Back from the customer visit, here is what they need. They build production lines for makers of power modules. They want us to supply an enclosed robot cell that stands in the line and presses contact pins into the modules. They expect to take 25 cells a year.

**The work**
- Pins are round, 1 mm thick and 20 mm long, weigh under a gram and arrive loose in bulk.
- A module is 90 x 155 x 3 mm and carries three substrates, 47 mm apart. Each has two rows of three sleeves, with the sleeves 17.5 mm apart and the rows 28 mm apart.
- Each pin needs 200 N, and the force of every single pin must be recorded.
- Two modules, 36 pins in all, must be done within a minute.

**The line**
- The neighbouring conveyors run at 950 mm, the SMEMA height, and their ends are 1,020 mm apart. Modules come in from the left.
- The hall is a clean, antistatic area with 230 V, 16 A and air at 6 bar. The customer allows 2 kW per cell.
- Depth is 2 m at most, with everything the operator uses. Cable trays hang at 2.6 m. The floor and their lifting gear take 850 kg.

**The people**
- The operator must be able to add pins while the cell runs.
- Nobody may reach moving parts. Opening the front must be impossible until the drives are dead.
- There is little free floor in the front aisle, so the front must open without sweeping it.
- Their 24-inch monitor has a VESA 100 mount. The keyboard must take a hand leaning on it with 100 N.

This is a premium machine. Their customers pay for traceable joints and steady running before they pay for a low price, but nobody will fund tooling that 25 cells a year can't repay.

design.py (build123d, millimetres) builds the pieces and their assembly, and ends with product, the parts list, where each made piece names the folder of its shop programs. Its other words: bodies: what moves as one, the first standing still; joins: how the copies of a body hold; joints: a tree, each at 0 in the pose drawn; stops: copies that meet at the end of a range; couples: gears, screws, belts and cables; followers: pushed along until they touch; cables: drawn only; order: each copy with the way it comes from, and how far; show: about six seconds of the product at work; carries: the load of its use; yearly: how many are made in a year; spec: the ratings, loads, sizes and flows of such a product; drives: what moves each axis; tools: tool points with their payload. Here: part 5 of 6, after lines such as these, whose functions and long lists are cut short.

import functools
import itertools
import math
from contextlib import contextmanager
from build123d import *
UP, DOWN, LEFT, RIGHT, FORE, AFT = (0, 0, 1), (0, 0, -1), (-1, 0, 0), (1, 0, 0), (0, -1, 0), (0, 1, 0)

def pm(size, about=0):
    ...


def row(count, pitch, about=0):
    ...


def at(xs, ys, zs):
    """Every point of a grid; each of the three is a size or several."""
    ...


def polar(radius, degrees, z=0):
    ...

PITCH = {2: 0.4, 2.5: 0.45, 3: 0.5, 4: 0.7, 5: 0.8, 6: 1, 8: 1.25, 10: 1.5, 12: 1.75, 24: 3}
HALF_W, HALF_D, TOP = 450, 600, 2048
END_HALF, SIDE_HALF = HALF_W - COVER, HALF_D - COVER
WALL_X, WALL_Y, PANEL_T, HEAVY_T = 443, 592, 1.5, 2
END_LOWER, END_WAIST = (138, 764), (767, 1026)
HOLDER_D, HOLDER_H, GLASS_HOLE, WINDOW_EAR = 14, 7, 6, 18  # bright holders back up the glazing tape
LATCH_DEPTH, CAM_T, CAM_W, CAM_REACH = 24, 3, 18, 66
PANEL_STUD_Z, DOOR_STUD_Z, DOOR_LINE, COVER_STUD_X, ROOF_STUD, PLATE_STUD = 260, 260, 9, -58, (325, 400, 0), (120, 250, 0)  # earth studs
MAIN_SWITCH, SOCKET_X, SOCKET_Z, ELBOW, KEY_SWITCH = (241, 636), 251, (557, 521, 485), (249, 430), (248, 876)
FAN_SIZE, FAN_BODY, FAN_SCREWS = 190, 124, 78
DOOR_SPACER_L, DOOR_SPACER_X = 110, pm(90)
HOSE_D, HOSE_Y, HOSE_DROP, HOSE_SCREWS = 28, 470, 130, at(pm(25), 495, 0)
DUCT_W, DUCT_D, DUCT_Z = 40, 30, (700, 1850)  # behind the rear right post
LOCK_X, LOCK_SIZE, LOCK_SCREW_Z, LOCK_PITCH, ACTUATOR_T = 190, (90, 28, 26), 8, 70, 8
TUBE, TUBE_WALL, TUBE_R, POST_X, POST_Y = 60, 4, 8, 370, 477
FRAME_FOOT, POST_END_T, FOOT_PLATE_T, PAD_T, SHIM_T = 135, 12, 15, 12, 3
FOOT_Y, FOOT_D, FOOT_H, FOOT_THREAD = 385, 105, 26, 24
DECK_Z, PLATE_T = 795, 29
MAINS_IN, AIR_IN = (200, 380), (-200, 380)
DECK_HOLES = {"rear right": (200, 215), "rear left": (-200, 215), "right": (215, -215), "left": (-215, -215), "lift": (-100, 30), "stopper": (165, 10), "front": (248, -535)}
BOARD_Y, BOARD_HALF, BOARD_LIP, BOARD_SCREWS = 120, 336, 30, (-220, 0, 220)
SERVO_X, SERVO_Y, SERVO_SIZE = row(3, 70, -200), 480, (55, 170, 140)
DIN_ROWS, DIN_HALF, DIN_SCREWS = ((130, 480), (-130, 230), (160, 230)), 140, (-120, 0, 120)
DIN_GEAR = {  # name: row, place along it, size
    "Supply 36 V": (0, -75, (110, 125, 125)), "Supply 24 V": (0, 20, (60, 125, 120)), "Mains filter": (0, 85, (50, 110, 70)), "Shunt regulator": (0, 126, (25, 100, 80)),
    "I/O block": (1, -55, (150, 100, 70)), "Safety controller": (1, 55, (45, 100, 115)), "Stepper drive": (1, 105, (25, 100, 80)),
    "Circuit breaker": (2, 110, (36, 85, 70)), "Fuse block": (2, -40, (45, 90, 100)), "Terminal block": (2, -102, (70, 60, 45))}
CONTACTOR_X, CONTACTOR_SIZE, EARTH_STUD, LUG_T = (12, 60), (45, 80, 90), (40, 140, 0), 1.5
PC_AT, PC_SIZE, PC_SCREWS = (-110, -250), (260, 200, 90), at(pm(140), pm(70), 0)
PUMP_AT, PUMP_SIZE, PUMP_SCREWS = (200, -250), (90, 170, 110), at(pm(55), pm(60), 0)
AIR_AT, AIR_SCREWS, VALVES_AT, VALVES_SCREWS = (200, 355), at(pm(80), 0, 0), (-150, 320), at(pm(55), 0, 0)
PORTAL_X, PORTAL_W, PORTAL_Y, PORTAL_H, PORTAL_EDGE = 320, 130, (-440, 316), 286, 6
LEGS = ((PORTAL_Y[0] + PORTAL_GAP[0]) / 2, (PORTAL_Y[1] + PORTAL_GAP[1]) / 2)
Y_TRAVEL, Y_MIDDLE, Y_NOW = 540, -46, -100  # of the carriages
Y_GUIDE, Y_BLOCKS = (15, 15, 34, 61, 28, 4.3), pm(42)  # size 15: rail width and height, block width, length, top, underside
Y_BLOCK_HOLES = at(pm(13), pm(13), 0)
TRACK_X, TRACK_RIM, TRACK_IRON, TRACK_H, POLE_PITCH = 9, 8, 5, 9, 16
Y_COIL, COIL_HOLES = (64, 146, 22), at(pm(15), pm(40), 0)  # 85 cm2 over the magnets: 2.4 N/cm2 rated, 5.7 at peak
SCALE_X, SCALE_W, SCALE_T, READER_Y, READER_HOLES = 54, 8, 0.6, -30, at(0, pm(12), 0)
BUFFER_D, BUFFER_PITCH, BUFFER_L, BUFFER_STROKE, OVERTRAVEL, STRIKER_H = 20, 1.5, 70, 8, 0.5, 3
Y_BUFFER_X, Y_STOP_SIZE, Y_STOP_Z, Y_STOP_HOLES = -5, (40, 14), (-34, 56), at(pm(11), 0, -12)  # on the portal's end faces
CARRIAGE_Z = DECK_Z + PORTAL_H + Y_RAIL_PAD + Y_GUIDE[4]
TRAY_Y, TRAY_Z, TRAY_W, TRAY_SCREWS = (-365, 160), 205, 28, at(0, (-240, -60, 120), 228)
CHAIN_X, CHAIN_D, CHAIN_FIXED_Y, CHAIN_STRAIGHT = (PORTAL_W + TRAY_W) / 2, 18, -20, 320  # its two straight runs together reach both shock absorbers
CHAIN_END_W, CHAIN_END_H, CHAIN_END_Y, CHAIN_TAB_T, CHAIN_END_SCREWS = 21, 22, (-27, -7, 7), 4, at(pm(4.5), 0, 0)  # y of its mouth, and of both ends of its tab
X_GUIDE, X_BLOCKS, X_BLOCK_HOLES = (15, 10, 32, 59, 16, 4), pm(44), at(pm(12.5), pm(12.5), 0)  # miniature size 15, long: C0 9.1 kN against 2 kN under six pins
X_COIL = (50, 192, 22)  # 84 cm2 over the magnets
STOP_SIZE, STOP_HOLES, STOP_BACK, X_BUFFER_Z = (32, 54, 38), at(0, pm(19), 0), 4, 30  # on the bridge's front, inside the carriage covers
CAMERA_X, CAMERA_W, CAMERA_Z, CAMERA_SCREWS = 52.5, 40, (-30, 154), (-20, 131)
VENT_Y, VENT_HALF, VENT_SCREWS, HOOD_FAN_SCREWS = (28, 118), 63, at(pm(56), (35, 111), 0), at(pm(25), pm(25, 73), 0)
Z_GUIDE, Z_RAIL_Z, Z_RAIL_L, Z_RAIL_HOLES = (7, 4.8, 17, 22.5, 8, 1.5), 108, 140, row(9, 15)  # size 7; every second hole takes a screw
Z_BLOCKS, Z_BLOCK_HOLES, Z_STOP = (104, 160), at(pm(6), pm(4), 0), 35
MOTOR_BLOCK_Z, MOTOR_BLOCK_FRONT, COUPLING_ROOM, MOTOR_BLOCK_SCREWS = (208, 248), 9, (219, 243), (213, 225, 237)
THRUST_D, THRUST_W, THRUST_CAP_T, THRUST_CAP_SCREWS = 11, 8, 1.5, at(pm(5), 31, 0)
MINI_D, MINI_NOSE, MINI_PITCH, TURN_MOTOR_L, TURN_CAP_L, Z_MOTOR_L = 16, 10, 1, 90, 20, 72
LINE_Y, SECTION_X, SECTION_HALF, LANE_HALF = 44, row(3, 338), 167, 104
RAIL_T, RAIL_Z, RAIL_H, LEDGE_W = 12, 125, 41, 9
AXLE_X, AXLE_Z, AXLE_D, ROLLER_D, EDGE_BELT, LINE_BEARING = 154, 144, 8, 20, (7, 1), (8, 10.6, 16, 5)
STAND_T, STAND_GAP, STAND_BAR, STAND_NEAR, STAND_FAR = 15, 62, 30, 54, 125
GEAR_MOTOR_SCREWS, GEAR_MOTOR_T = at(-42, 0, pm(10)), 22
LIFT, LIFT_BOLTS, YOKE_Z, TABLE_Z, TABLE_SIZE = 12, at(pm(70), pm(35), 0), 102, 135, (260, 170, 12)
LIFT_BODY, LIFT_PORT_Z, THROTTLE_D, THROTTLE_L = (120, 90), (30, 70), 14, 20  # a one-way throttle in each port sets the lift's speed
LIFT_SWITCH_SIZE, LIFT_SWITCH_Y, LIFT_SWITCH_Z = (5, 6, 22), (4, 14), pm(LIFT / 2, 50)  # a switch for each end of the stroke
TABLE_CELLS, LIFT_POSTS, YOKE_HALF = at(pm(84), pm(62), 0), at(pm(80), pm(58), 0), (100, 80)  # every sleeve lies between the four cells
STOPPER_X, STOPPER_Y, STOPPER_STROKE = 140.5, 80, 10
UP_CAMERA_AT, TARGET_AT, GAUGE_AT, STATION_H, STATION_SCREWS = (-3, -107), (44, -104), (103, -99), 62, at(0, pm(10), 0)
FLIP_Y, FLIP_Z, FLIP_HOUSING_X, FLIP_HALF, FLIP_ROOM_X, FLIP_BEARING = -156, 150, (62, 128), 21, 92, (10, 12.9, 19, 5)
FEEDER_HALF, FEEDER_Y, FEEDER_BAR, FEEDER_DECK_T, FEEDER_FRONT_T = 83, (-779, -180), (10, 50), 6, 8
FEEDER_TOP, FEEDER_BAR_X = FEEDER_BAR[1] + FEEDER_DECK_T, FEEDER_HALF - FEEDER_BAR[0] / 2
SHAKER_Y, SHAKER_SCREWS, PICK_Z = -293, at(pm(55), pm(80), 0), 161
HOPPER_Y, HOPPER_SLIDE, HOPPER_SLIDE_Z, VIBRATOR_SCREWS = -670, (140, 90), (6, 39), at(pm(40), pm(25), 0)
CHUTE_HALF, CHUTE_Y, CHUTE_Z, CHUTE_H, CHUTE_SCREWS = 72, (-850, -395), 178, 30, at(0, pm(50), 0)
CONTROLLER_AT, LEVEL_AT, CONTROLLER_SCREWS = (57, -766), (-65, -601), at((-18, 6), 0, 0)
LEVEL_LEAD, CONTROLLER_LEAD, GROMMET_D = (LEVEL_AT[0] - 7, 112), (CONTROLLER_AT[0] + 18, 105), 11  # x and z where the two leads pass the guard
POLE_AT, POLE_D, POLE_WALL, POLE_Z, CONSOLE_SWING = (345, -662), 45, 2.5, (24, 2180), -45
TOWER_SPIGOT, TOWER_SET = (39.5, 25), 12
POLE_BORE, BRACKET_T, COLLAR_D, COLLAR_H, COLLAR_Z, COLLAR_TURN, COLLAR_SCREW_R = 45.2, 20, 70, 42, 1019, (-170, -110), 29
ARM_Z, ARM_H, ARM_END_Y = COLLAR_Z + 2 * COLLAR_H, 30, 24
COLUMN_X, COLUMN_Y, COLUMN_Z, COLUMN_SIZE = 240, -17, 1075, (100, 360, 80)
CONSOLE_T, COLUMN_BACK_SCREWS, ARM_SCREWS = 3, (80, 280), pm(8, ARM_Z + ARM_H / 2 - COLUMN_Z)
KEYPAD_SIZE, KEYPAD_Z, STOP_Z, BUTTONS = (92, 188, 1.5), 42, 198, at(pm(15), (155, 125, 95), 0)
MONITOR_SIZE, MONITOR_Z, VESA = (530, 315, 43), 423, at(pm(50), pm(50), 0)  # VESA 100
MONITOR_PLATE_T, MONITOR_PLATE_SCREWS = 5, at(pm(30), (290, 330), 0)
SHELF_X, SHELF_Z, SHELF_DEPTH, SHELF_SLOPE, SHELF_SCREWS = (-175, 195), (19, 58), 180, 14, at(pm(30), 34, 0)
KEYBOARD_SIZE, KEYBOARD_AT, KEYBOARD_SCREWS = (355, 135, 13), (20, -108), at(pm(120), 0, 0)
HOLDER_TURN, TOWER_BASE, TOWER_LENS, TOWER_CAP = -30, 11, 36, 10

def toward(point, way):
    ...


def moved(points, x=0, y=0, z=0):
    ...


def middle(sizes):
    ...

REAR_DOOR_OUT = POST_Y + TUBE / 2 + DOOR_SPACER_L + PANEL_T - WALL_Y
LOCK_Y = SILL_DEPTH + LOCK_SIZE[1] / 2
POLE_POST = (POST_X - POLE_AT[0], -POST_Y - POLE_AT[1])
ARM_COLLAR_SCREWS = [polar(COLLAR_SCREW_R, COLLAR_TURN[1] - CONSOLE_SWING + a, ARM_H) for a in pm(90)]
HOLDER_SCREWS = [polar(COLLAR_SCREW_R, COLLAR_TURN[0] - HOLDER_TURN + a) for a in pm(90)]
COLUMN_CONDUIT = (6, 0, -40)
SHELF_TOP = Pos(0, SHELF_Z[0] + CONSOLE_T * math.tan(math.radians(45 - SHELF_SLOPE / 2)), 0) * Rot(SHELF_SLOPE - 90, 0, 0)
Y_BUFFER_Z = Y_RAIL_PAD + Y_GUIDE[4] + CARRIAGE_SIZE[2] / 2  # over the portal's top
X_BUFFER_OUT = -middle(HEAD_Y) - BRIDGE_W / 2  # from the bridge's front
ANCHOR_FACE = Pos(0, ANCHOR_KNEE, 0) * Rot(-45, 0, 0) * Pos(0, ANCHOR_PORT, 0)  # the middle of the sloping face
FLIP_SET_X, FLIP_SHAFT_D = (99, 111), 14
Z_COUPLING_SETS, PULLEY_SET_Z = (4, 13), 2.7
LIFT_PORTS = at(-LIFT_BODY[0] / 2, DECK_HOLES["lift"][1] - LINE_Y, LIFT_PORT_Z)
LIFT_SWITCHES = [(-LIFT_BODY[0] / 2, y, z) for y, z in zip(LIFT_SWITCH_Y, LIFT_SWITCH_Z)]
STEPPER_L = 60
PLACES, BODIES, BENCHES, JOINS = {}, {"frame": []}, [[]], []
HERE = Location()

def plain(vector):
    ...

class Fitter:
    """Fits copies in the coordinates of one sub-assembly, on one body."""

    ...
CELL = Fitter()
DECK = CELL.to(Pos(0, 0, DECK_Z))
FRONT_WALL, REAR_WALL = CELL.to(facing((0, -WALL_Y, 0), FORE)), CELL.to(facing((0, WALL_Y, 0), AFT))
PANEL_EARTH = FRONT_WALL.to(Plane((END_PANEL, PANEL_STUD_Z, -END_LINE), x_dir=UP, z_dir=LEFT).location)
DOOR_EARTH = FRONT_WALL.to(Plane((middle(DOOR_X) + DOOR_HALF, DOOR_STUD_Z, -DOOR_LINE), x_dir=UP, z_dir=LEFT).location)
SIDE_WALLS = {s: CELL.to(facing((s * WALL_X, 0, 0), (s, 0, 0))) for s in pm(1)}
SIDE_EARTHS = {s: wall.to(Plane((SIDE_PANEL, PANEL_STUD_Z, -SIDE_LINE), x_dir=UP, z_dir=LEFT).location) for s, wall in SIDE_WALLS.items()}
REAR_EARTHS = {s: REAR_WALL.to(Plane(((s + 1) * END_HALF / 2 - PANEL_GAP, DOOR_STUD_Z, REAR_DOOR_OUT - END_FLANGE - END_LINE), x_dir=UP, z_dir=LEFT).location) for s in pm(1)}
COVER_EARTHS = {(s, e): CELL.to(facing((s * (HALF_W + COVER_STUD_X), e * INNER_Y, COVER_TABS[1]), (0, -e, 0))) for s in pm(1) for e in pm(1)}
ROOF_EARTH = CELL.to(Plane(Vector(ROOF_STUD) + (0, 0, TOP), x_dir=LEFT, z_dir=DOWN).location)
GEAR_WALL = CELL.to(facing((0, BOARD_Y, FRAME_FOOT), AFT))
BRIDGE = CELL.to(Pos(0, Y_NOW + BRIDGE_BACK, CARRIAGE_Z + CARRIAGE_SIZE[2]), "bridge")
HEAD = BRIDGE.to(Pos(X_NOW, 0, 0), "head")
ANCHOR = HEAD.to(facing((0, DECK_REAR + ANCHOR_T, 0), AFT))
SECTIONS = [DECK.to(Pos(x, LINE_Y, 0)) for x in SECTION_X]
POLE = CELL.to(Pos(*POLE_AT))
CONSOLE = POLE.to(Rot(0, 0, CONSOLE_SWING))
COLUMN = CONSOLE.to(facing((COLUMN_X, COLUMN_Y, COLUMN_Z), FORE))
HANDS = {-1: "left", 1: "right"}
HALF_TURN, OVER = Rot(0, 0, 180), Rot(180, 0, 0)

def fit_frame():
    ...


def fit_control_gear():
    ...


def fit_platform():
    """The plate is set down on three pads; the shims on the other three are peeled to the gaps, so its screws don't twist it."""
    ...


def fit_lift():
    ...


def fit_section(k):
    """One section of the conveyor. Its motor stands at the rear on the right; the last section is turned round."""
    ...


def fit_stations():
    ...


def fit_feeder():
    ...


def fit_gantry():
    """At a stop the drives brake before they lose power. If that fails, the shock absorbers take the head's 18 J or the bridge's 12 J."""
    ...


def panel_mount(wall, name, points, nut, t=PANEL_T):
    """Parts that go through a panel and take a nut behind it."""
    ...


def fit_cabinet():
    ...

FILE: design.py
def fit_console():
    POLE.put("Pole spacer", Pos(*POLE_POST, POLE_Z[0] + BRACKET_T), DOWN, 20)
    POLE.put("Pole bracket", Pos(0, 0, POLE_Z[0]), FORE, 250)
    POLE.screw("Hex screw M12x120", [(*POLE_POST, POLE_Z[0])], UP)
    POLE.put("Pole", Pos(0, 0, POLE_Z[0]))
    set_screw = lambda z: POLE.screw("Set screw M8x10", at(0, -POLE_D / 2 - 10, z + BRACKET_T / 2), AFT)
    set_screw(POLE_Z[0])
    knob, rise = toward((POLE_D / 2 + 14, 0, COLLAR_H / 2), RIGHT), POLE_Z[1] - COLLAR_Z + 70
    lower, upper = POLE.to(Pos(0, 0, COLLAR_Z + COLLAR_H) * Rot(0, 0, COLLAR_TURN[0]) * OVER), POLE.to(Pos(0, 0, COLLAR_Z + COLLAR_H) * Rot(0, 0, COLLAR_TURN[1]))
    holder = POLE.to(Pos(0, 0, COLLAR_Z) * Rot(0, 0, HOLDER_TURN))
    with POLE.aside("lower collar", UP, rise):
        lower.put("Pole collar")
        holder.put("Scanner holder", HERE, DOWN)
        holder.screw("Button screw M4x10", moved(HOLDER_SCREWS, z=-HEAVY_T), UP)
    lower.put("Star knob", knob, RIGHT, 16)
    arm, t = CONSOLE.to(Pos(0, 0, ARM_Z)), CONSOLE_T
    with POLE.aside("arm", UP, rise):
        upper.put("Pole collar")
        arm.put("Console arm")
        arm.screw("Cap screw M4x30", moved(ARM_COLLAR_SCREWS, z=-9), DOWN)
    upper.put("Star knob", knob, RIGHT, 16)
    POLE.put("Pole bracket", Pos(0, 0, TOP + HEAVY_T), UP, 140)
    POLE.screw("Hex screw M12x40", [(*POLE_POST, TOP + HEAVY_T + BRACKET_T)], DOWN)
    set_screw(TOP + HEAVY_T)
    POLE.put("Tower base", Pos(0, 0, POLE_Z[1]))
    for k, name in enumerate(("Green lens", "Yellow lens", "Red lens", "Tower cap")):
        POLE.put(name, Pos(0, 0, POLE_Z[1] + TOWER_BASE + k * TOWER_LENS), together=True)
    POLE.screw("Set screw M2.5x3", at(0, TOWER_SPIGOT[0] / 2 + 3, POLE_Z[1] - TOWER_SET), FORE)
    with COLUMN.aside("column", RIGHT):
        COLUMN.clinch(moved(SHELF_SCREWS, z=-t), DOWN, COLUMN.put("Console column"))
    COLUMN.screw("Cap screw M8x16", at(t - COLUMN_SIZE[0] / 2, ARM_SCREWS, COLUMN_Y - ARM_END_Y), LEFT)
    panel_mount(COLUMN.to(toward(COLUMN_CONDUIT, FORE)), "Conduit fitting", at(0, 0, 0), "Panel nut M32", t)
    keypad = COLUMN.to(Pos(0, 0, KEYPAD_SIZE[2]))
    keypad.put("Button plate")
    keypad.put("Stop collar", Pos(0, STOP_Z, 0), UP, 45)
    keypad.put("Stop mushroom", Pos(0, STOP_Z, 0), together=True)
    COLUMN.put("Panel nut M22", Pos(0, STOP_Z, -t) * OVER, DOWN, 45)
    for point, colour in zip(BUTTONS, ("White", "Blue", "Green", "White", "Black", "Red")):
        panel_mount(keypad, f"{colour} button", [point], "Thin nut M16x1", KEYPAD_SIZE[2] + t)
    COLUMN.put("Monitor plate")
    COLUMN.screw("Button screw M4x8", moved(MONITOR_PLATE_SCREWS, z=-t), UP)
    COLUMN.put("Monitor", Pos(0, MONITOR_Z, MONITOR_PLATE_T))
    COLUMN.put("Screen", Pos(0, MONITOR_Z, MONITOR_PLATE_T), together=True)
    COLUMN.screw("Button screw M4x12", moved(VESA, y=MONITOR_Z), UP)
    shelf = COLUMN.to(Pos(0, 0, t))
    shelf.put("Keyboard shelf")
    shelf.screw("Button screw M4x8", SHELF_SCREWS, DOWN)
    shelf.to(SHELF_TOP).put("Keyboard", Pos(*KEYBOARD_AT))
    shelf.to(SHELF_TOP).screw("Button screw M4x8", moved(KEYBOARD_SCREWS, *KEYBOARD_AT, -t), UP)
    with COLUMN.aside("column back", DOWN):
        back = COLUMN.put("Column back", Pos(0, 0, -COLUMN_SIZE[2] - HEAVY_T) * Rot(0, 180, 0))
        for s in pm(1):
            COLUMN.clinch(at(s * (COLUMN_SIZE[0] / 2 - t - HEAVY_T), COLUMN_BACK_SCREWS, 9 - COLUMN_SIZE[2]), (-s, 0, 0), back)
    for s in pm(1):
        COLUMN.screw("Button screw M4x8", at(s * COLUMN_SIZE[0] / 2, COLUMN_BACK_SCREWS, 9 - COLUMN_SIZE[2]), (-s, 0, 0))


fit_frame()
fit_control_gear()
fit_platform()
fit_lift()
for section_number in (1, 0, 2):
    fit_section(section_number)
fit_stations()
fit_feeder()
fit_gantry()
fit_cabinet()
fit_console()


# ---------------------------------------------------------------- parts list

S235, DC01, SHEET_ALU, ALU, STAINLESS, ACETAL = "mild steel S235", "steel DC01", "aluminium 5052-H32", "aluminium 6061-T6", "stainless steel 304", "acetal (POM)"
DARK, WHITE, PALE, BRIGHT, BLACK = "#303032 paint", "#ececec paint", "#d5d6d8 paint", "aluminium", "#1c1c1e plastic"

MADE = {
    (S235, PALE): ("Post", "Lower side rail", "Upper side rail", "Cross rail", "Post end", "Foot plate", "Frame pad"),
    (S235, "nickel"): ("Base plate", "Force table"),
    ("galvanised steel DX51D", "zinc steel"): ("Floor", "Mounting plate", "Chain tray", "Chain driver", "Hose bracket", "Lock strap"),
    (DC01, WHITE): ("Corner cover right", "Corner cover left", "Corner cap", "Column back", "Scanner holder"),
    (S235, WHITE): ("Console column", "Keyboard shelf"),
    (DC01, DARK): ("Lower side panel", "Waist panel right", "Waist panel left", "Port insert", "Window frame", "Upper side panel", "Upper end panel", "Lower front panel", "Door", "Door jamb",
                   "Front waist right", "Front waist left", "Rear door", "Roof", "Roof lid", "Shutter header", "Monitor plate", "Hopper lid", "Feeder guard", "Vent grille"),
    (DC01, PALE): ("Rear frame",),
    (SHEET_ALU, "#14248c paint"): ("Button plate",),
    (SHEET_ALU, BRIGHT): ("Head cover", "Conduit anchor", "Flipper cover", "Feeder deck", "Feeder front"),
    (ALU, BRIGHT): ("Portal right", "Portal left", "Y carriage right", "Y carriage left", "End stop", "Y end stop", "Bridge", "Head plate", "Head deck", "Camera bracket", "Spine", "Motor block",
                    "Conveyor rail", "Conveyor stand", "Belt roller", "Carrier", "Station post", "Changer post", "Station plate", "Reject cup", "Target block", "Flipper housing",
                    "Changer body", "Rod block", "Hopper slide", "Chute plug", "Pole", "Pole bracket", "Pole spacer", "Pole collar", "Console arm", "Port spacer", "Lid spacer", "Rack post"),
    (ALU, "black anodised aluminium"): ("Feeder bar", "Sill", "Shutter bar"),
    ("aluminium 7075-T6", BRIGHT): ("Slide",),
    (STAINLESS, "stainless steel"): ("Bearing cap", "Spindle", "Bearing spacer", "Hold down", "Keyhole plate", "Hopper chute", "Bin front", "Bin wall", "Strip hook"),
    ("stainless steel 303", "stainless steel"): ("Chuck", "Spindle collar", "Idler shaft", "Drive shaft", "Flipper shaft", "Flipper bar", "Guide rod", "Centring pin"),
    ("stainless steel 420", "stainless steel"): ("Nozzle",),
    (ACETAL, BLACK): ("Shutter guide right", "Shutter guide left", "Card rack"),
    ("PETG", WHITE): ("Carriage cover right", "Carriage cover left", "Hood ridge", "Hood wing right", "Hood wing left"),
    ("FR4", "green plastic"): ("Slice board",),
}


def male(d, pitch, z0, z1):
    return [{"male": True, "d": d, "pitch": pitch, "from": [0, 0, z0], "to": [0, 0, z1]}]


def female(d, points, way, depth, pitch=None):
    return [{"male": False, "d": d, "pitch": pitch or PITCH[d], "from": list(p), "to": [v + w * depth for v, w in zip(p, way)]} for p in points]


def unit(name, finish, grams, threads=(), material=None, **words):
    return {"bought": name, "finish": finish, "grams": grams, **({"threads": list(threads)} if threads else {}), **({"material": material} if material else {}), **words}


ORIGIN, STEEL, GREY, CASE = at(0, 0, 0), "steel", "#b9bbbd plastic", "#55575a paint"
Y_SET, X_SET, Z_SET = "linear ball guide size 15, 710 long, two blocks", "miniature linear ball guide size 15, 508 long, two long blocks", "linear ball guide size 7, 140 long, two blocks"
Y_MOTOR, X_MOTOR = (f"three-phase iron-core linear motor {width} x {length}, 200 N, 480 N peak, 2.5 A" for width, length, _ in (Y_COIL, X_COIL))
BALL_SCREW, PRESS_BEARING, LATCH = "ball screw 6 x 2 with nut", "thrust ball bearing F5-12M, 5 x 12 x 4", "quarter-turn latch with friction spring, square key"
BALANCE = "sash balance: constant-force spring 19 N in a channel, its shoe with a friction brake of 12 N"
PRESS_MOTOR, TURNING_MOTOR = "brushless gear motor 16 mm, 36 V 60 W, 50,000 rpm, 5.3:1, with battery-free multi-turn absolute encoder (SSI)", "brushless gear motor 16 mm, 36 V 8 W, 28:1, with battery-free multi-turn absolute encoder (SSI)"
CONVEYOR_MOTOR, STEPPER, THRUST = "worm gear motor 24 V 15 W, 240 rpm, hollow shaft 8", "stepper motor NEMA 17, 24 V 1.5 A, with encoder", "paired angular contact ball bearing 4 x 11 x 8"
LIFT_CYLINDER, STOPPER_CYLINDER = "guided pneumatic cylinder 63 x 12 on four posts, for 200 N m of tilt, with two one-way throttles and two end switches 24 V", "pneumatic stopper cylinder 12 x 10"
TOWER, MONITOR, SHAKER = "LED signal tower 45 mm, 24 V, three tiers", "monitor 24 inch, 24 V 25 W", "flexible feeder with backlight, 24 V 100 W"
STOP_BUTTON, SWITCH_OPERATOR = "emergency stop button 22 mm, two break contacts", "main switch operator, red and yellow"

BOUGHT = {
    "Levelling foot": unit("levelling foot 105, M24", "stainless steel", 1500, male(FOOT_THREAD, 3, 160, 40)),
    "Thin nut M24": {"bought": "ISO4035 M24"}, "Thin nut M20x1.5": {"bought": "ISO4035 M20x1.5"}, "Thin nut M16x1": {"bought": "ISO4035 M16x1"}, "Thin nut M16x1.5": {"bought": "ISO4035 M16x1.5"},
    "Panel nut M22": unit("panel nut M22 x 1.5", "zinc steel", 8, female(22, ORIGIN, UP, 5, 1.5)),
    "Panel nut M32": unit("lock nut M32 x 1.5", GREY, 6, female(32, ORIGIN, UP, 6, 1.5)),
    "Dowel 8x30": {"bought": "ISO2338 8x30"}, "Dowel 3x12": {"bought": "ISO2338 3x12"}, "Insert M4x8": {"bought": "INSERT M4x8"}, "Dowel 8x20": {"bought": "ISO2338 8x20"},
    "Clinch nut M4": {"bought": "CLINCH M4"}, "Earth stud": {"bought": "STUD M4x8"}, "Peg": {"bought": "STUD M4x8"}, "Glass stud": {"bought": "STUD M4x12"}, "Nut M4": {"bought": "ISO4032 M4"}, "Washer M12": {"bought": "ISO7089 M12"},
    "Rivet nut M6": unit("knurled blind rivet nut M6, flush", "zinc steel", 3, female(6, at(0, 0, -TUBE_WALL), DOWN, 8)),
    "Air inlet": unit("bulkhead push-in fitting M16 x 1.5 for 8 mm tube", "nickel", 30, male(16, 1.5, 0, -22)),
    "Mains inlet": unit("mains inlet plug 230 V 16 A with earth, M22", "#2a5aa8 plastic", 60, male(22, 1.5, 0, -22)),
    "Earth lug": unit("earth ring lug M4 with captive serrated lock washer", "brass", 2),
    **{f"{use} bearing {ring} ring": {"bought": f"BEARING {size}"} for use, size in (("Conveyor", 688), ("Flipper", 6800), ("Spindle", 685)) for ring in ("inner", "outer")},
    "Thrust bearing inner ring": unit(THRUST, STEEL, 1), "Thrust bearing outer ring": unit(THRUST, STEEL, 3),
    "Press bearing shaft washer": unit(PRESS_BEARING, STEEL, 1.3), "Press bearing housing washer": unit(PRESS_BEARING, STEEL, 0.8),
    "Pad shim": unit("laminated steel shim 38 x 13 x 3, peels in steps of 0.05", STEEL, 23),
    "Cable duct": unit("self-adhesive wiring duct 40 x 30 with lid, 1150 long", GREY, 420),
    "Glass holder": unit("glass point holder 14, M4, with soft washer", "stainless steel", 7, female(4, ORIGIN, UP, HOLDER_H - 0.8)),
    "Side window": unit("toughened glass 884 x 747 x 5", "clear", 8250, material="glass"),
    "Rear window": unit("toughened glass 560 x 562 x 5", "clear", 3930, material="glass"),
    "Shutter strip": unit("toughened glass 539 x 161 x 4", "clear", 870, material="glass"),
    "Lowest strip": unit("toughened glass 539 x 123 x 4", "clear", 660, material="glass"),
    "Target glass": unit("glass calibration target 22 x 2", "clear", 2, material="glass"),
    "Sensor window": unit("sapphire window 5 x 2", "clear", 0.15, material="glass"),
    "Grommet": unit("slit rubber grommet for a hole of 11, bore 5.5", "black rubber", 0.7, material="rubber"),
    "Latch": unit(LATCH, "chrome", 45, male(22, 1.5, 0, 0.2 - LATCH_DEPTH)), "Latch insert": unit(LATCH, "chrome", 25, female(5, at(0, 0, -LATCH_DEPTH), UP, 9)),
    "Latch cam": unit("cam for a quarter-turn latch, 66 long", "zinc steel", 30),
    **{f"{colour} button": unit(f"push button 16 mm, 24 V, {colour.lower()}", finish, 12, male(16, 1, 0, -30)) for colour, finish in
       (("White", "#f4f4f4 plastic"), ("Blue", "#5f8fc0 plastic"), ("Green", "#4fae5a plastic"), ("Black", BLACK), ("Red", "#d8443a plastic"))},
    "Key switch": unit("selector switch 16 mm, 24 V", BLACK, 25, male(16, 1, 0, -30)),
    "Stop collar": unit(STOP_BUTTON, "#f2e21e plastic", 50, male(22, 1.5, 0, -40)), "Stop mushroom": unit(STOP_BUTTON, "#c0202a plastic", 15),
    "Main switch plate": unit(SWITCH_OPERATOR, "#e6d82a plastic", 50, male(22, 1.5, 0, -12)), "Main switch knob": unit(SWITCH_OPERATOR, "#a81824 plastic", 60),
    "Main switch block": unit("load switch 230 V 25 A, two poles", GREY, 150, female(22, ORIGIN, DOWN, 13, 1.5)),
    "Network socket": unit("RJ45 panel socket 22 mm", "nickel", 30, male(22, 1.5, 0, -22)), "USB socket": unit("USB panel socket 22 mm", "nickel", 25, male(22, 1.5, 0, -22)),
    "Conduit elbow": unit("conduit elbow M32, for 28 mm conduit", "#cfd0d0 plastic", 60, male(32, 1.5, 0, -12)),
    "Conduit fitting": unit("conduit fitting M32 with locking claws and cable grip, for 28 mm conduit", BLACK, 25, male(32, 1.5, 0, -12)),
    "Star knob": unit("star knob 34 with stud M8", BLACK, 25, male(8, 1.25, 0, -14)),
    "Clamp knob": unit("star knob 16 with stud M4", "stainless steel", 8, male(4, 0.7, 0, -14)),
    "Bin knob": unit("knurled screw M4 x 6 with locking patch", "stainless steel", 6, male(4, 0.7, 0, -6)),
    "Tower base": unit(TOWER, "#d8d8d8 plastic", 60), "Green lens": unit(TOWER, "#6fe0a0 plastic", 35), "Yellow lens": unit(TOWER, "#f0c23c plastic", 35),
    "Red lens": unit(TOWER, "#c03038 plastic", 35), "Tower cap": unit(TOWER, "#d8d8d8 plastic", 10),
    "Monitor": unit(MONITOR, BLACK, 3200, female(4, VESA, UP, 10)), "Screen": unit(MONITOR, "#c4c4c6 plastic", 400),
    "Keyboard": unit("wireless keyboard with touchpad", "#2a2a2c plastic", 600, female(4, KEYBOARD_SCREWS, UP, 7.5)),
    "Filter fan": unit("filter fan 24 V 10 W, 100 m3/h", BLACK, 750, female(4, at(pm(FAN_SCREWS), pm(FAN_SCREWS), 0), UP, 9)),
    "Door spacer": unit("hexagon spacer bolt M6 x 110", "zinc steel", 72, male(6, 1, 0, -10) + female(6, at(0, 0, DOOR_SPACER_L), DOWN, 14)),
    "Shutter switch": unit("coded safety switch 24 V, two channels, with guard-locking magnet 500 N", "#e6c81e plastic", 260),
    "Shutter actuator": unit("coded actuator with armature plate, for the guard-locking safety switch", BLACK, 110),
    "Shutter balance": unit(BALANCE, "black anodised aluminium", 380), "Balance shoe": unit(BALANCE, BLACK, 25),
    "Industrial PC": unit("industrial PC 24 V 90 W", CASE, 5500), "Vacuum pump": unit("diaphragm vacuum pump 24 V 50 W", CASE, 2400),
    "Servo drive": unit("fieldbus servo drive 230 V, 3 A, 9 A peak, 24 V logic, safe stop 1 and safe torque off", CASE, 1400), "Top-hat rail": unit("top-hat rail 35 x 7.5, 280 long", "zinc steel", 95),
    "Supply 36 V": unit("power supply 36 V 10 A", BRIGHT, 1600), "Supply 24 V": unit("power supply 24 V 20 A", BRIGHT, 1000), "Mains filter": unit("mains filter 230 V 16 A", BRIGHT, 600),
    "Shunt regulator": unit("shunt regulator for a 36 V rail, clamps at 39 V, 20 W, 400 W peak", BRIGHT, 200),
    "I/O block": unit("fieldbus I/O block 24 V, short-circuit-proof outputs, separate load supply 10 A", GREY, 650), "Safety controller": unit("safety controller 24 V with delayed outputs", "#e6c81e plastic", 300),
    "Stepper drive": unit("fieldbus stepper drive 24 V 3 A, separate logic supply", GREY, 180), "Circuit breaker": unit("residual-current circuit breaker 30 mA type B with fuse link, 230 V 16 A, two poles", GREY, 220),
    "Terminal block": unit("terminal block with earth terminals", GREY, 300), "Contactor": unit("contactor 18 A, four poles and mirror contact, coil 24 V", GREY, 480),
    "Fuse block": unit("electronic fuse block 24 V, twelve channels of 1 to 10 A", GREY, 260), "Power hub": unit("distribution block 36 V 20 A and 24 V, six outlets fused 4 A", GREY, 70),
    "Air unit": unit("filter regulator with dump valve 24 V and pressure switch", GREY, 900), "Valve terminal": unit("valve terminal 24 V, four valves", GREY, 450),
    "Y rail": unit(Y_SET, STEEL, 1025), "Y block": unit(Y_SET, STEEL, 180, female(4, moved(Y_BLOCK_HOLES, z=Y_GUIDE[4]), DOWN, 7)),
    "X rail": unit(X_SET, STEEL, 540), "X block": unit(X_SET, STEEL, 92, female(3, moved(X_BLOCK_HOLES, z=X_GUIDE[4]), DOWN, 5)),
    "Z rail": unit(Z_SET, STEEL, 31), "Z block": unit(Z_SET, STEEL, 10, female(2, moved(Z_BLOCK_HOLES, z=Z_GUIDE[4]), DOWN, 3)),
    "Y magnet track": unit(Y_MOTOR, "nickel", 3000), "Motor coil": unit(Y_MOTOR, BLACK, 1300, female(5, COIL_HOLES, DOWN, 10)),
    "X magnet track": unit(X_MOTOR, "nickel", 1850), "X motor coil": unit(X_MOTOR, BLACK, 1300, female(5, COIL_HOLES, DOWN, 10)),
    "Y scale": unit("absolute steel tape scale, 590 long, self-adhesive", "brass", 20), "X scale": unit("absolute steel tape scale, 390 long, self-adhesive", "brass", 14),
    "Y read head": unit("absolute read head 5 V, 0.1 um, on a short foot", BLACK, 35, female(3, READER_HOLES, DOWN, 8)),
    "X read head": unit("absolute read head 5 V, 0.1 um, on a long foot", BLACK, 45, female(3, READER_HOLES, DOWN, 8)),
    "Buffer": unit("hydraulic shock absorber M20 x 1.5, stroke 8, 30 J", "blackened steel", 130, male(BUFFER_D, BUFFER_PITCH, 0, -BUFFER_L)),
    "Chain end": unit("end link of an energy chain 18, with cable grip and two threads M3", BLACK, 6, female(3, CHAIN_END_SCREWS, UP, CHAIN_TAB_T)),
    "Striker": unit("hardened rest button, 10 across flats, with stud M5", "blackened steel", 3, male(5, 0.8, 0, -7)),
    "Head camera": unit("camera 24 V 6 W with lens and ring light", BRIGHT, 380, female(4, at(0, CAMERA_W / 2, CAMERA_SCREWS), FORE, 8)),
    "Hood fan": unit("fan 60 x 15, 24 V 2 W", BLACK, 40, female(3, moved(HOOD_FAN_SCREWS, y=-middle(VENT_Y)), DOWN, 15)),
    "Valve manifold": unit("six vacuum valves 5 V 1 W with sensors, on a manifold", GREY, 220),
    "Press motor": unit(PRESS_MOTOR, "#48494b paint", 85, male(MINI_NOSE, MINI_PITCH, 0, -5)), "Press motor shaft": unit(PRESS_MOTOR, STEEL, 1.2),
    "Turning motor": unit(TURNING_MOTOR, "#48494b paint", 75, male(MINI_NOSE, MINI_PITCH, 0, -6)), "Turning motor shaft": unit(TURNING_MOTOR, STEEL, 1.5), "Turning encoder": unit(TURNING_MOTOR, "#dcdcdc plastic", 6),
    "Ball screw": unit(BALL_SCREW, STEEL, 19, male(4, 0.5, MOTOR_BLOCK_Z[0] + THRUST_W + 7.5, MOTOR_BLOCK_Z[0] + THRUST_W - 1)), "Ball nut": unit(BALL_SCREW, STEEL, 11, male(MINI_NOSE, MINI_PITCH, 0, -7)),
    "Lock nut": unit("precision lock nut M4 x 0.5", STEEL, 2, female(4, ORIGIN, UP, 7, 0.5)),
    "Screw coupling": unit("shaft coupling 4 to 3", BRIGHT, 5, female(3, at(0, 6, Z_COUPLING_SETS), FORE, 4.5)),
    "Flipper coupling": unit("shaft coupling 10 to 5", BRIGHT, 16, female(4, at(0, 10, [x - FLIP_ROOM_X for x in FLIP_SET_X]), FORE, 7.5)),
    "Ring load cell": unit("ring load cell 500 N, strain gauge bridge", "stainless steel", 3), "Ring magnet": unit("ring magnet 6 x 2.5 x 2", "nickel", 0.4),
    "Spindle pulley": unit("pulley 2GT, 16 teeth, bore 5", BRIGHT, 2, female(2, at(5.5, 0, PULLEY_SET_Z), LEFT, 3)),
    "Motor pulley": unit("pulley 2GT, 16 teeth, bore 3", BRIGHT, 2, female(2, at(5.5, 0, PULLEY_SET_Z), LEFT, 4)),
    "Toothed belt": unit("toothed belt 2GT, 80 x 3", "black rubber", 0.4, material="rubber"), "Vacuum swivel": unit("rotary push-in fitting M3 for 3 mm tube", "nickel", 4, male(3, 0.5, 0, -3.5)),
    "Edge belt": unit("elastic antistatic flat belt 7 x 1, welded on the rollers with 3% stretch", "#2f5a3c rubber", 6, material="rubber"),
    "Conveyor motor": unit(CONVEYOR_MOTOR, CASE, 330), "Conveyor motor output": unit(CONVEYOR_MOTOR, STEEL, 25, female(3, at(0, GEAR_MOTOR_T + 4, 7), DOWN, 3)),
    "Lift cylinder": unit(LIFT_CYLINDER, BRIGHT, 3400), "Lift yoke": unit(LIFT_CYLINDER, STEEL, 1950, female(8, moved(TABLE_CELLS, z=YOKE_Z), DOWN, 12)),
    "Table load cell": unit("load cell 1 kN, push and pull, with bus amplifier, 24 V", "stainless steel", 110, male(8, 1.25, 0, -10) + female(5, at(0, 0, TABLE_Z - YOKE_Z), DOWN, 12)),
    "Stopper cylinder": unit(STOPPER_CYLINDER, BRIGHT, 60), "Stopper rod": unit(STOPPER_CYLINDER, STEEL, 20), "Carrier sensor": unit("photoelectric sensor 24 V", BLACK, 20),
    "Power module": unit("power module with three ceramic substrates and pin sleeves", "copper", 390, prop=True),
    "Upward camera": unit("upward camera 24 V 6 W with prism and ring light", CASE, 420, female(4, STATION_SCREWS, UP, 9)),
    "Reference cell": unit("reference load cell 500 N with height probe, 24 V", CASE, 420, female(4, STATION_SCREWS, UP, 9)),
    "Flipper motor": unit(STEPPER, BLACK, 390), "Flipper motor shaft": unit(STEPPER, STEEL, 6.5), "Hose barb": unit("hose barb M3 for 3 mm tube", "brass", 0.7, male(3, 0.5, 0, -3)),
    "Flexible feeder": unit(SHAKER, CASE, 6500, female(5, SHAKER_SCREWS, UP, 12)), "Pick plate": unit(SHAKER, "#f4f4ee plastic", 600),
    "Hopper vibrator": unit("linear vibrator 24 V 20 W", "stainless steel", 2100, female(5, moved(CHUTE_SCREWS, z=CHUTE_Z - FEEDER_TOP - HOPPER_SLIDE_Z[1]), DOWN, 12)),
    "Feed controller": unit("vibrator controller 24 V", WHITE, 180, female(5, CONTROLLER_SCREWS, UP, 12)),
    "Level sensor": unit("optical level sensor 24 V on a post", BRIGHT, 110, female(5, ORIGIN, UP, 12)),
}
SCREW_STANDARDS = {"Cap": "ISO4762", "Button": "ISO7380", "Flat": "ISO10642", "Set": "ISO4026", "Hex": "ISO4017", "Tapping": "TAPPING"}

PIECES = {name: {"folder": name.lower().replace(" ", "_"), "material": material, "finish": finish} for (material, finish), names in MADE.items() for name in names} | BOUGHT
PIECES |= {name: {"bought": f"{SCREW_STANDARDS[name.split()[0]]} {name.split()[2]}"} for name in PLACES if name not in PIECES}
PIECES["End stop"]["threads"] = female(BUFFER_D, at(-STOP_SIZE[0] / 2, 0, X_BUFFER_OUT), RIGHT, STOP_SIZE[0], BUFFER_PITCH)
PIECES["Y end stop"]["threads"] = female(BUFFER_D, at(0, 0, Y_BUFFER_Z), AFT, Y_STOP_SIZE[1], BUFFER_PITCH)


# ---------------------------------------------------------------- cables and tubes
# Rails:  230 V 16 A: inlet > main switch > residual-current breaker > filter > 24 V supply, and through both contactors > three servo drives and 36 V supply.
#         36 V 10 A, switched: 1.5 mm2 through the head conduit > power hub > a fused lead and an 8 A plug for each slice board (1.6 A each; bridges 5 A, press motors 3.5 A at peak).
#           A shunt regulator across the supply's output takes what the press motors give back when they brake.
#         24 V 20 A > fuse block; the return is the terminal block.
#           Always on: PC (6 A), safety controller, logic of I/O block, stepper drive and each servo drive, each door fan, power hub for the boards' logic and the hood fan (2 A each).
#           Switched by the third and fourth poles of both contactors: power stage of the stepper drive (3 A), load supply of the I/O block (10 A).
#         Air at 6 bar: inlet > air unit > valve terminal > lift and stopper.  Vacuum: pump > head manifold and flipper bar.
#         Earth: inlet > terminal block > mounting plate, base plate, front panel, front door, both rear doors, both lower side panels, four corner covers, roof.
#           The other panels are bonded to the corner covers by their screws, on masked seats; each motor cable has its earth core.
# Y coils and read heads (2.5 A, 7.5 A peak; 5 V): one servo drive each, through the rear leg and the chain of their portal.
# X coil and read head: third servo drive, through the duct in the rear right corner and the head conduit.
# Press motor, turning motor, their absolute encoders, load cell and vacuum valve of each spindle: its slice board, through the hood's slot. No axis of the head needs homing.
# Flipper motor and encoder: stepper drive.  Conveyor motors, feeder, vibrator, pump, valves: switched outputs of the I/O block.  Sensors, load cells, buttons, tower: its logic side.
# End switches of the lift: two inputs of the I/O block. The middle belts run only with the lift down, and the spindles press only with it up.
# Fieldbus: PC > I/O block > stepper drive > right, X and left servo drive.  CAN bus: PC > the six slice boards in turn, ended on the last.  Cameras, monitor, service sockets: PC.
# Stop button, shutter switch, selector: safety controller. The servo drives brake at once (stop category 1, under 0.1 s); after 0.2 s it drops their torque, both contactors and
#   the dump valve, so every drive is dead. Only then does it free the shutter's lock.

CABLES = []
MAINS, MOTOR, SIGNAL, FIELDBUS, TUBING, EARTH = "#3a3a3c rubber", "#d8761e rubber", "#8a8c8e rubber", "#2f9a58 rubber", "#7fb2dc plastic", "#7fbf3c plastic"
BEND, UNDER_DECK, WAY_Z, DUCT_Y = 3.5, 680, 220, POST_Y + (TUBE + DUCT_D) / 2
BUNDLE = ((0, 0, 0), (7, 0, 7), (-7, 0, -7), (0, 7, -7), (0, -7, 7), (5, 5, 0), (-5, -5, 0))
hole_count, terminal_count = {}, {}


def cable(d, finish, *runs):
    """Runs are lists of (body, corner) that are rounded, or of (body, point, direction). Between two bodies the cable hangs free."""
    through = []
    for body, marks in itertools.groupby((mark for run in runs for mark in run), key=lambda mark: mark[0]):
        marks = [[Vector(v) for v in mark[1:]] for mark in marks]
        for k, (point, *way) in enumerate(marks):
            ways = way or [(b[0] - a[0]).normalized() for a, b in zip(marks[max(k - 1, 0):k + 1], marks[max(k, 1):k + 2])]
            back = BEND * d * math.tan(math.radians(ways[0].get_angle(ways[-1])) / 2)
            through += [[body, plain(point + w * s * back), plain(w)] for s, w in zip(pm(1), ways if back > 0.01 else ways[:1])]
    CABLES.append({"d": d, "finish": finish, "through": through})


def along(fitter, *corners):
    return [(fitter.body, fitter.point(corner)) for corner in corners]


def heading(fitter, point, way):
    return [(fitter.body, fitter.point(point), fitter.way(way))]


def backward(run):
    return [(body, point, *([-v for v in w] for w in way)) for body, point, *way in run[::-1]]


GEAR = {name: (DIN_ROWS[k][0] + dx, DIN_ROWS[k][1], size) for name, (k, dx, size) in DIN_GEAR.items()}
GEAR |= {f"Contactor {k}": (DIN_ROWS[2][0] + dx, DIN_ROWS[2][1], CONTACTOR_SIZE) for k, dx in enumerate(CONTACTOR_X, 1)}
GEAR |= {name: (x, SERVO_Y, SERVO_SIZE) for name, x in zip(("Right drive", "X drive", "Left drive"), SERVO_X)}


def terminal(name, side):
    """The next free terminal on the top (1) or the underside (-1) of a unit of the control gear, as a point of the cell."""
    x, y, (width, height, _) = GEAR[name]
    places = max(width // 7 - 1, 1)
    tier, k = divmod(terminal_count.setdefault((name, side), 0), places)
    terminal_count[name, side] += 1
    return GEAR_WALL.point((x + row(places, 7)[k], y + side * height / 2, 18 + 9 * tier))


def link(d, finish, start, end, duct):
    """A wire between two units, by way of a level between their rows."""
    a, b = terminal(*start), terminal(*end)
    cable(d, finish, along(CELL, a, (*a[:2], duct), (*b[:2], duct), b))


def from_front(name, z=UNDER_DECK):
    """From the front compartment down the mounting plate, through its cable way and up into a unit."""
    x, y, top = terminal(name, -1)
    gap, way = BOARD_Y - 50 - y / 4, math.copysign(min(max(abs(x), 70), 230), x)
    return along(CELL, *[(way, gap, z)] * (z > WAY_Z + 50), (way, gap, WAY_Z), (way, y, WAY_Z), *[(way, y, 270), (x, y, 285)] * (way != x), (x, y, top))


def from_rear(name, z=735):
    """From behind the control gear, over the lower row and down into a unit."""
    x, y, top = terminal(name, 1)
    return along(CELL, (x, 290, z), (x, 290, 460), (x, y, 460), (x, y, top))

def down_hole(name, height, z=UNDER_DECK):
    """Through a hole of the base plate, beside the cables that are there."""
    k = hole_count[name] = hole_count.get(name, 0) + 1
    x, y, _ = Vector(DECK_HOLES[name]) + Vector(polar(7.5, 50 * k))
    return along(CELL, (x, y, DECK_Z + height), (x, y, z))


def to_unit(unit_at, size, z):
    """Down into the next socket on top of a unit that stands on the floor."""
    k = hole_count[unit_at] = hole_count.get(unit_at, 0) + 1
    x, y = unit_at[0] + row(size[0] // 22, 10)[(k - 1) // 2], unit_at[1] + pm(size[1] / 4)[k % 2]
    return along(CELL, (x, y, z), (x, y, FRAME_FOOT + size[2] - 6))


def to_pc(z):
    return to_unit(PC_AT, PC_SIZE, z)


def wire_cabinet():
    x, z = MAIN_SWITCH
    back = PANEL_T + 70 - WALL_Y
    cable(9, MAINS, along(CELL, (*MAINS_IN, FRAME_FOOT + 18), (*MAINS_IN, WAY_Z - 20), (MAINS_IN[0], -60, WAY_Z - 20), (x + 12, -60, z - 12), (x + 12, back, z - 12)))
    cable(7, MAINS, along(CELL, (x - 12, back, z + 12), (x - 12, -400, z + 12)), from_front("Circuit breaker", z + 12))
    link(5, MAINS, ("Circuit breaker", 1), ("Mains filter", -1), 500)
    link(5, MAINS, ("Mains filter", 1), ("Supply 24 V", 1), 715)
    cable(5, MAINS, along(CELL, *[(-GEAR["Contactor 2"][0], BOARD_Y + 45, z) for z in (terminal("Mains filter", -1)[2], terminal("Contactor 2", 1)[2])]))
    link(5, MAINS, ("Contactor 2", -1), ("Contactor 1", -1), 295)
    for k, name in enumerate(("Supply 36 V", "Left drive", "X drive", "Right drive")):
        link(5, MAINS, ("Contactor 1", 1), (name, -1), 480 - 7 * k)
    link(6, MOTOR, ("Supply 36 V", 1), ("Shunt regulator", 1), 725)
    cable(6, SIGNAL, heading(CELL, terminal("Supply 24 V", -1), DOWN), heading(CELL, terminal("Fuse block", 1), DOWN))
    link(6, SIGNAL, ("Supply 24 V", -1), ("Terminal block", 1), 517)
    for k, name in enumerate(("Stepper drive", "Safety controller", "I/O block")):
        link(4, SIGNAL, ("Fuse block", 1), (name, 1), 435 + 6 * k)
    for k, name in enumerate(("Left drive", "X drive", "Right drive")):
        link(4, SIGNAL, ("Fuse block", 1), (name, -1), 504 + 5 * k)
    for k, (d, name) in enumerate(((4, "Stepper drive"), (5, "I/O block"))):  # the switched 24 V
        link(d, MOTOR, ("Fuse block", 1), ("Contactor 2", 1), 432 + 6 * k)
        link(d, MOTOR, ("Contactor 2", -1), ("Contactor 1", -1), 302 - 14 * k)
        link(d, MOTOR, ("Contactor 1", 1), (name, 1), 453 + 6 * k)
    stations = (("I/O block", 1), ("Stepper drive", 1), ("Right drive", -1), ("X drive", -1), ("Left drive", -1))
    for k, (start, end) in enumerate(itertools.pairwise(stations)):
        link(5, FIELDBUS, start, end, 466 + 6 * k)
    for k, name in enumerate(("Contactor 1", "Contactor 2")):
        link(3, SIGNAL, ("Safety controller", -1), (name, -1), 285 - 5 * k)
    for k, name in enumerate(("Left drive", "X drive", "Right drive")):
        link(4, SIGNAL, ("Safety controller", 1), (name, -1), 490 + 5 * k)
    cable(3, EARTH, along(CELL, (MAINS_IN[0] - 7, MAINS_IN[1], FRAME_FOOT + 18), (MAINS_IN[0] - 7, MAINS_IN[1], 435)), from_rear("Terminal block", 435))
    cable(3, EARTH, heading(CELL, terminal("Terminal block", -1), DOWN), heading(GEAR_WALL.to(Pos(*EARTH_STUD)), (0, 15, 3), FORE))
    for stud, z in ((PANEL_EARTH, PANEL_STUD_Z), (DOOR_EARTH, DOOR_STUD_Z)):
        cable(3, EARTH, along(stud, (0, 15, PANEL_T + 3), (0, 50, PANEL_T + 3), (0, 50, 55)), from_front("Terminal block", z + 50))
    for stud in [*SIDE_EARTHS.values(), *REAR_EARTHS.values(), *COVER_EARTHS.values()]:
        x, y, z = stud.point((0, 50, PANEL_T + 3))
        inward = along(stud, (0, 15, PANEL_T + 3), (0, 50, PANEL_T + 3)) + along(CELL, (x, math.copysign(400, y), z))
        cable(3, EARTH, inward, (from_rear if y > 0 else from_front)("Terminal block", z))
    cable(3, EARTH, along(DECK.to(Pos(*PLATE_STUD)), (0, 15, 3), (0, 40, 3), (40, 40, 25)), down_hole("rear right", 25, 735), from_rear("Terminal block"))
    corner = along(CELL, (ROOF_STUD[0], DUCT_Y + 8, TOP - 50), (POST_X - 10, DUCT_Y + 8, TOP - 120), (POST_X - 10, DUCT_Y + 8, 630), (270, DUCT_Y + 8, 630))
    cable(3, EARTH, along(ROOF_EARTH, (0, 15, HEAVY_T + 3), (0, 60, HEAVY_T + 3)), corner, from_rear("Terminal block", 630))
    for finish, name in ((SIGNAL, "Fuse block"), (FIELDBUS, "I/O block")):
        cable(5, finish, backward(to_pc(300)), from_front(name, 300))
    cable(4, SIGNAL, backward(to_unit(PUMP_AT, PUMP_SIZE, 290)), from_front("I/O block", 290))
    for z in SOCKET_Z:
        cable(5, SIGNAL, along(CELL, (SOCKET_X, 22 - WALL_Y, z), (SOCKET_X, -420, z)), to_pc(z))
    for x in pm(END_HALF / 2):
        z = middle(END_LOWER) + FAN_BODY / 2 - 8
        cable(4, SIGNAL, along(CELL, (x + 50, WALL_Y + REAR_DOOR_OUT - 55, z), (x + 50, 400, z)), from_rear("Fuse block", z))
    air, valves = GEAR_WALL.to(Pos(*AIR_AT, -28)), GEAR_WALL.to(Pos(*VALVES_AT, -28))
    cable(8, TUBING, along(CELL, (*AIR_IN, FRAME_FOOT - 12), (*AIR_IN, WAY_Z - 20), (AIR_IN[0], 50, WAY_Z - 20)), along(air, (110, -290, -20), (110, 0, 0), (68, 0, 0)))
    cable(8, TUBING, along(air, (-68, 0, 0), (-150, 0, 0)), along(valves, (120, 0, 0), (45, 0, 0)))
    cable(4, SIGNAL, along(air, (-2, 0, -22), (-2, 0, -70)), from_front("Safety controller", FRAME_FOOT + AIR_AT[1]))
    cable(4, SIGNAL, along(valves, (-45, 0, 0), (-80, 0, 0)), from_front("I/O block", FRAME_FOOT + VALVES_AT[1]))


def to_valve(k):
    return along(GEAR_WALL, *[(VALVES_AT[0] + row(4, 18)[k], VALVES_AT[1] + y, -45) for y in (190 + 10 * k, 35)])


def wire_deck():
    def field(hole, name, *corners):
        rear = hole.startswith("rear")
        cable(4, SIGNAL, along(DECK, *corners), down_hole(hole, corners[-1][2], 735 if rear else UNDER_DECK), from_rear(name) if rear else to_pc(UNDER_DECK) if name == "PC" else from_front(name))

    for k, hole in enumerate(("rear left", "rear right", "right")):
        x, y, z = SECTIONS[k].to(HALF_TURN if k == 2 else HERE).point((AXLE_X, LANE_HALF + RAIL_T + 16, AXLE_Z - DECK_Z - 84))
        field(hole, "I/O block", (x, y, z), *[(x, y, 30), (225, y - 30, 30)][:1 + (k == 2)])
    for x0, x, hole in zip(SECTION_X, (STAND_FAR, -STAND_FAR, -STAND_FAR), ("left", "lift", "right")):
        field(hole, "I/O block", *[(x0 + x + STAND_T / 2 + 6, LINE_Y - STOPPER_Y, z) for z in (88, 45)])
    end = FLIP_HOUSING_X[1] + STEPPER_L
    field("right", "Stepper drive", (end, FLIP_Y, FLIP_Z), (end + 27, FLIP_Y, FLIP_Z), (end + 27, FLIP_Y, 112))
    field("right", "I/O block", (GAUGE_AT[0] + 35, GAUGE_AT[1] - 9, 120), (215, GAUGE_AT[1] - 9, 120))
    field("right", "I/O block", (FEEDER_HALF, SHAKER_Y, 90), (215, SHAKER_Y, 90))
    field("left", "PC", (UP_CAMERA_AT[0] - 84, UP_CAMERA_AT[1], 124), (-108, UP_CAMERA_AT[1], 124), (-108, -160, 124), (-200, -160, 124))
    field("left", "I/O block", *at(LEVEL_LEAD[0], (LEVEL_AT[1] + 11, -520), LEVEL_LEAD[1]), (-215, -520, LEVEL_LEAD[1]))
    field("front", "I/O block", *at(CONTROLLER_LEAD[0], (CONTROLLER_AT[1] + 13, -500), CONTROLLER_LEAD[1]))  # behind the lock's strap
    field("front", "Safety controller", (KEY_SWITCH[0], 30 - WALL_Y, KEY_SWITCH[1] - DECK_Z))
    x = LOCK_X + LOCK_SIZE[0] / 2
    cable(4, SIGNAL, along(CELL, *at((x, x + 20), LOCK_Y - WALL_Y, END_WAIST[1] - 5)), down_hole("front", 120), from_front("Safety controller"))
    cable(4, SIGNAL, along(DECK, (32, HOPPER_Y - 45, 111), (CONTROLLER_AT[0], HOPPER_Y - 45, 111), (CONTROLLER_AT[0], CONTROLLER_AT[1] + 13, 111)))
    lift = SECTIONS[1].to(Pos(0, 0, LIFT), "lift")
    (x, y, _), z = TABLE_CELLS[-1], YOKE_Z + 16
    for ends in (at(pm(x - 14), y, z), at(x, pm(y - 14), z), at(pm(x - 14), -y, z)):  # from cell to cell
        cable(4, SIGNAL, along(lift, *ends))
    cable(4, SIGNAL, along(lift, (-x, 14 - y, z), (-x, -30, z), (-YOKE_HALF[0] - 8, -20, z), (-YOKE_HALF[0] - 8, -20, 70)), down_hole("lift", 50), from_front("I/O block"))
    for k, port in enumerate(moved(LIFT_PORTS, -THROTTLE_L)):
        cable(6, TUBING, along(SECTIONS[1], port), down_hole("lift", port[2], 645 + 10 * k), to_valve(k))
    for switch in moved(LIFT_SWITCHES, -LIFT_SWITCH_SIZE[0]):
        cable(3, SIGNAL, along(SECTIONS[1], switch), down_hole("lift", switch[2]), from_front("I/O block"))
    cable(4, TUBING, along(SECTIONS[1], *[(STOPPER_X, STOPPER_Y, z) for z in (78, 45)]), down_hole("stopper", 45, 720), to_valve(2))
    flipper = DECK.to(Pos(0, FLIP_Y, FLIP_Z), "flipper")
    cable(3, TUBING, along(flipper, (0, 0, -11), (0, 0, -17)), along(DECK, (-55, FLIP_Y + 8, 108), (-195, FLIP_Y + 8, 108)), down_hole("left", 108, 675), to_valve(3))
    cable(6, TUBING, backward(to_unit(PUMP_AT, PUMP_SIZE, 330)), along(GEAR_WALL, *[(VALVES_AT[0], VALVES_AT[1] - y, -45) for y in (125, 35)]))


def wire_y_axis(s):
    side, carriage = DECK.to(Pos(s * PORTAL_X, 0, 0)), CELL.to(Pos(s * PORTAL_X, Y_NOW, CARRIAGE_Z), "bridge")
    (mouth, root, _), x, low, high = CHAIN_END_Y, s * CHAIN_X, TRAY_Z + CHAIN_END_H / 2, -HEAVY_T - CHAIN_END_H / 2
    loop, radius = mouth + (CHAIN_FIXED_Y + Y_NOW - CHAIN_STRAIGHT) / 2, (CARRIAGE_Z - DECK_Z + high - low) / 2
    bow = lambda dx: heading(side, (x + dx, loop, low), FORE) + heading(carriage, (x + dx, loop - Y_NOW - radius, high - radius), UP) + heading(carriage, (x + dx, loop - Y_NOW, high), AFT)
    cable(CHAIN_D, BLACK, heading(side, (x, CHAIN_FIXED_Y + root, low), FORE), bow(0), heading(carriage, (x, root, high), AFT))
    to_coil, to_reader = at(s * (TRACK_X + Y_COIL[0] / 2), 40, high), at(s * (SCALE_X - 4), (23, READER_Y + 18), high - 12)
    for d, finish, dx, end in ((6, MOTOR, 4, to_coil), (4, SIGNAL, -3, to_reader)):
        start, dx = terminal(f"{HANDS[s].title()} drive", 1), s * dx
        leg = [(0, LEGS[1] + dx, -55), (0, LEGS[1] + dx, 60), (x + dx, LEGS[1] + dx, 60), (x + dx, LEGS[1] + dx, low)]
        cable(d, finish, along(CELL, start, (*start[:2], DECK_Z - 55)), along(side, *leg), bow(dx), along(carriage, (x + dx, end[0][1], high), *end))


def head_conduit(offset):
    """From the fitting under the roof, in a loop, to the one on the head. It is 1100 long; the furthest corner of the travel takes 900."""
    shift = Pos(*offset)
    roof, port = CELL.to(shift * Pos(0, HOSE_Y, TOP - HEAVY_T - HOSE_DROP)), Fitter(shift * ANCHOR.frame * ANCHOR_FACE, HEAD.body)
    return (heading(roof, (0, 14, 0), FORE) + heading(roof, (0, -20, 0), FORE) + heading(BRIDGE.to(shift), (50, 100, 680), DOWN)
            + heading(HEAD.to(shift), (0, 310, 450), DOWN) + heading(port, (0, 0, 20), DOWN) + along(port, (0, 0, -12)))


def behind(name):
    """From the top of a unit of the upper row to the room behind it."""
    x, y, top = terminal(name, 1)
    return along(CELL, (x, y, top), (x, y, 740), (x, 300, 740), (x, 300, 640))
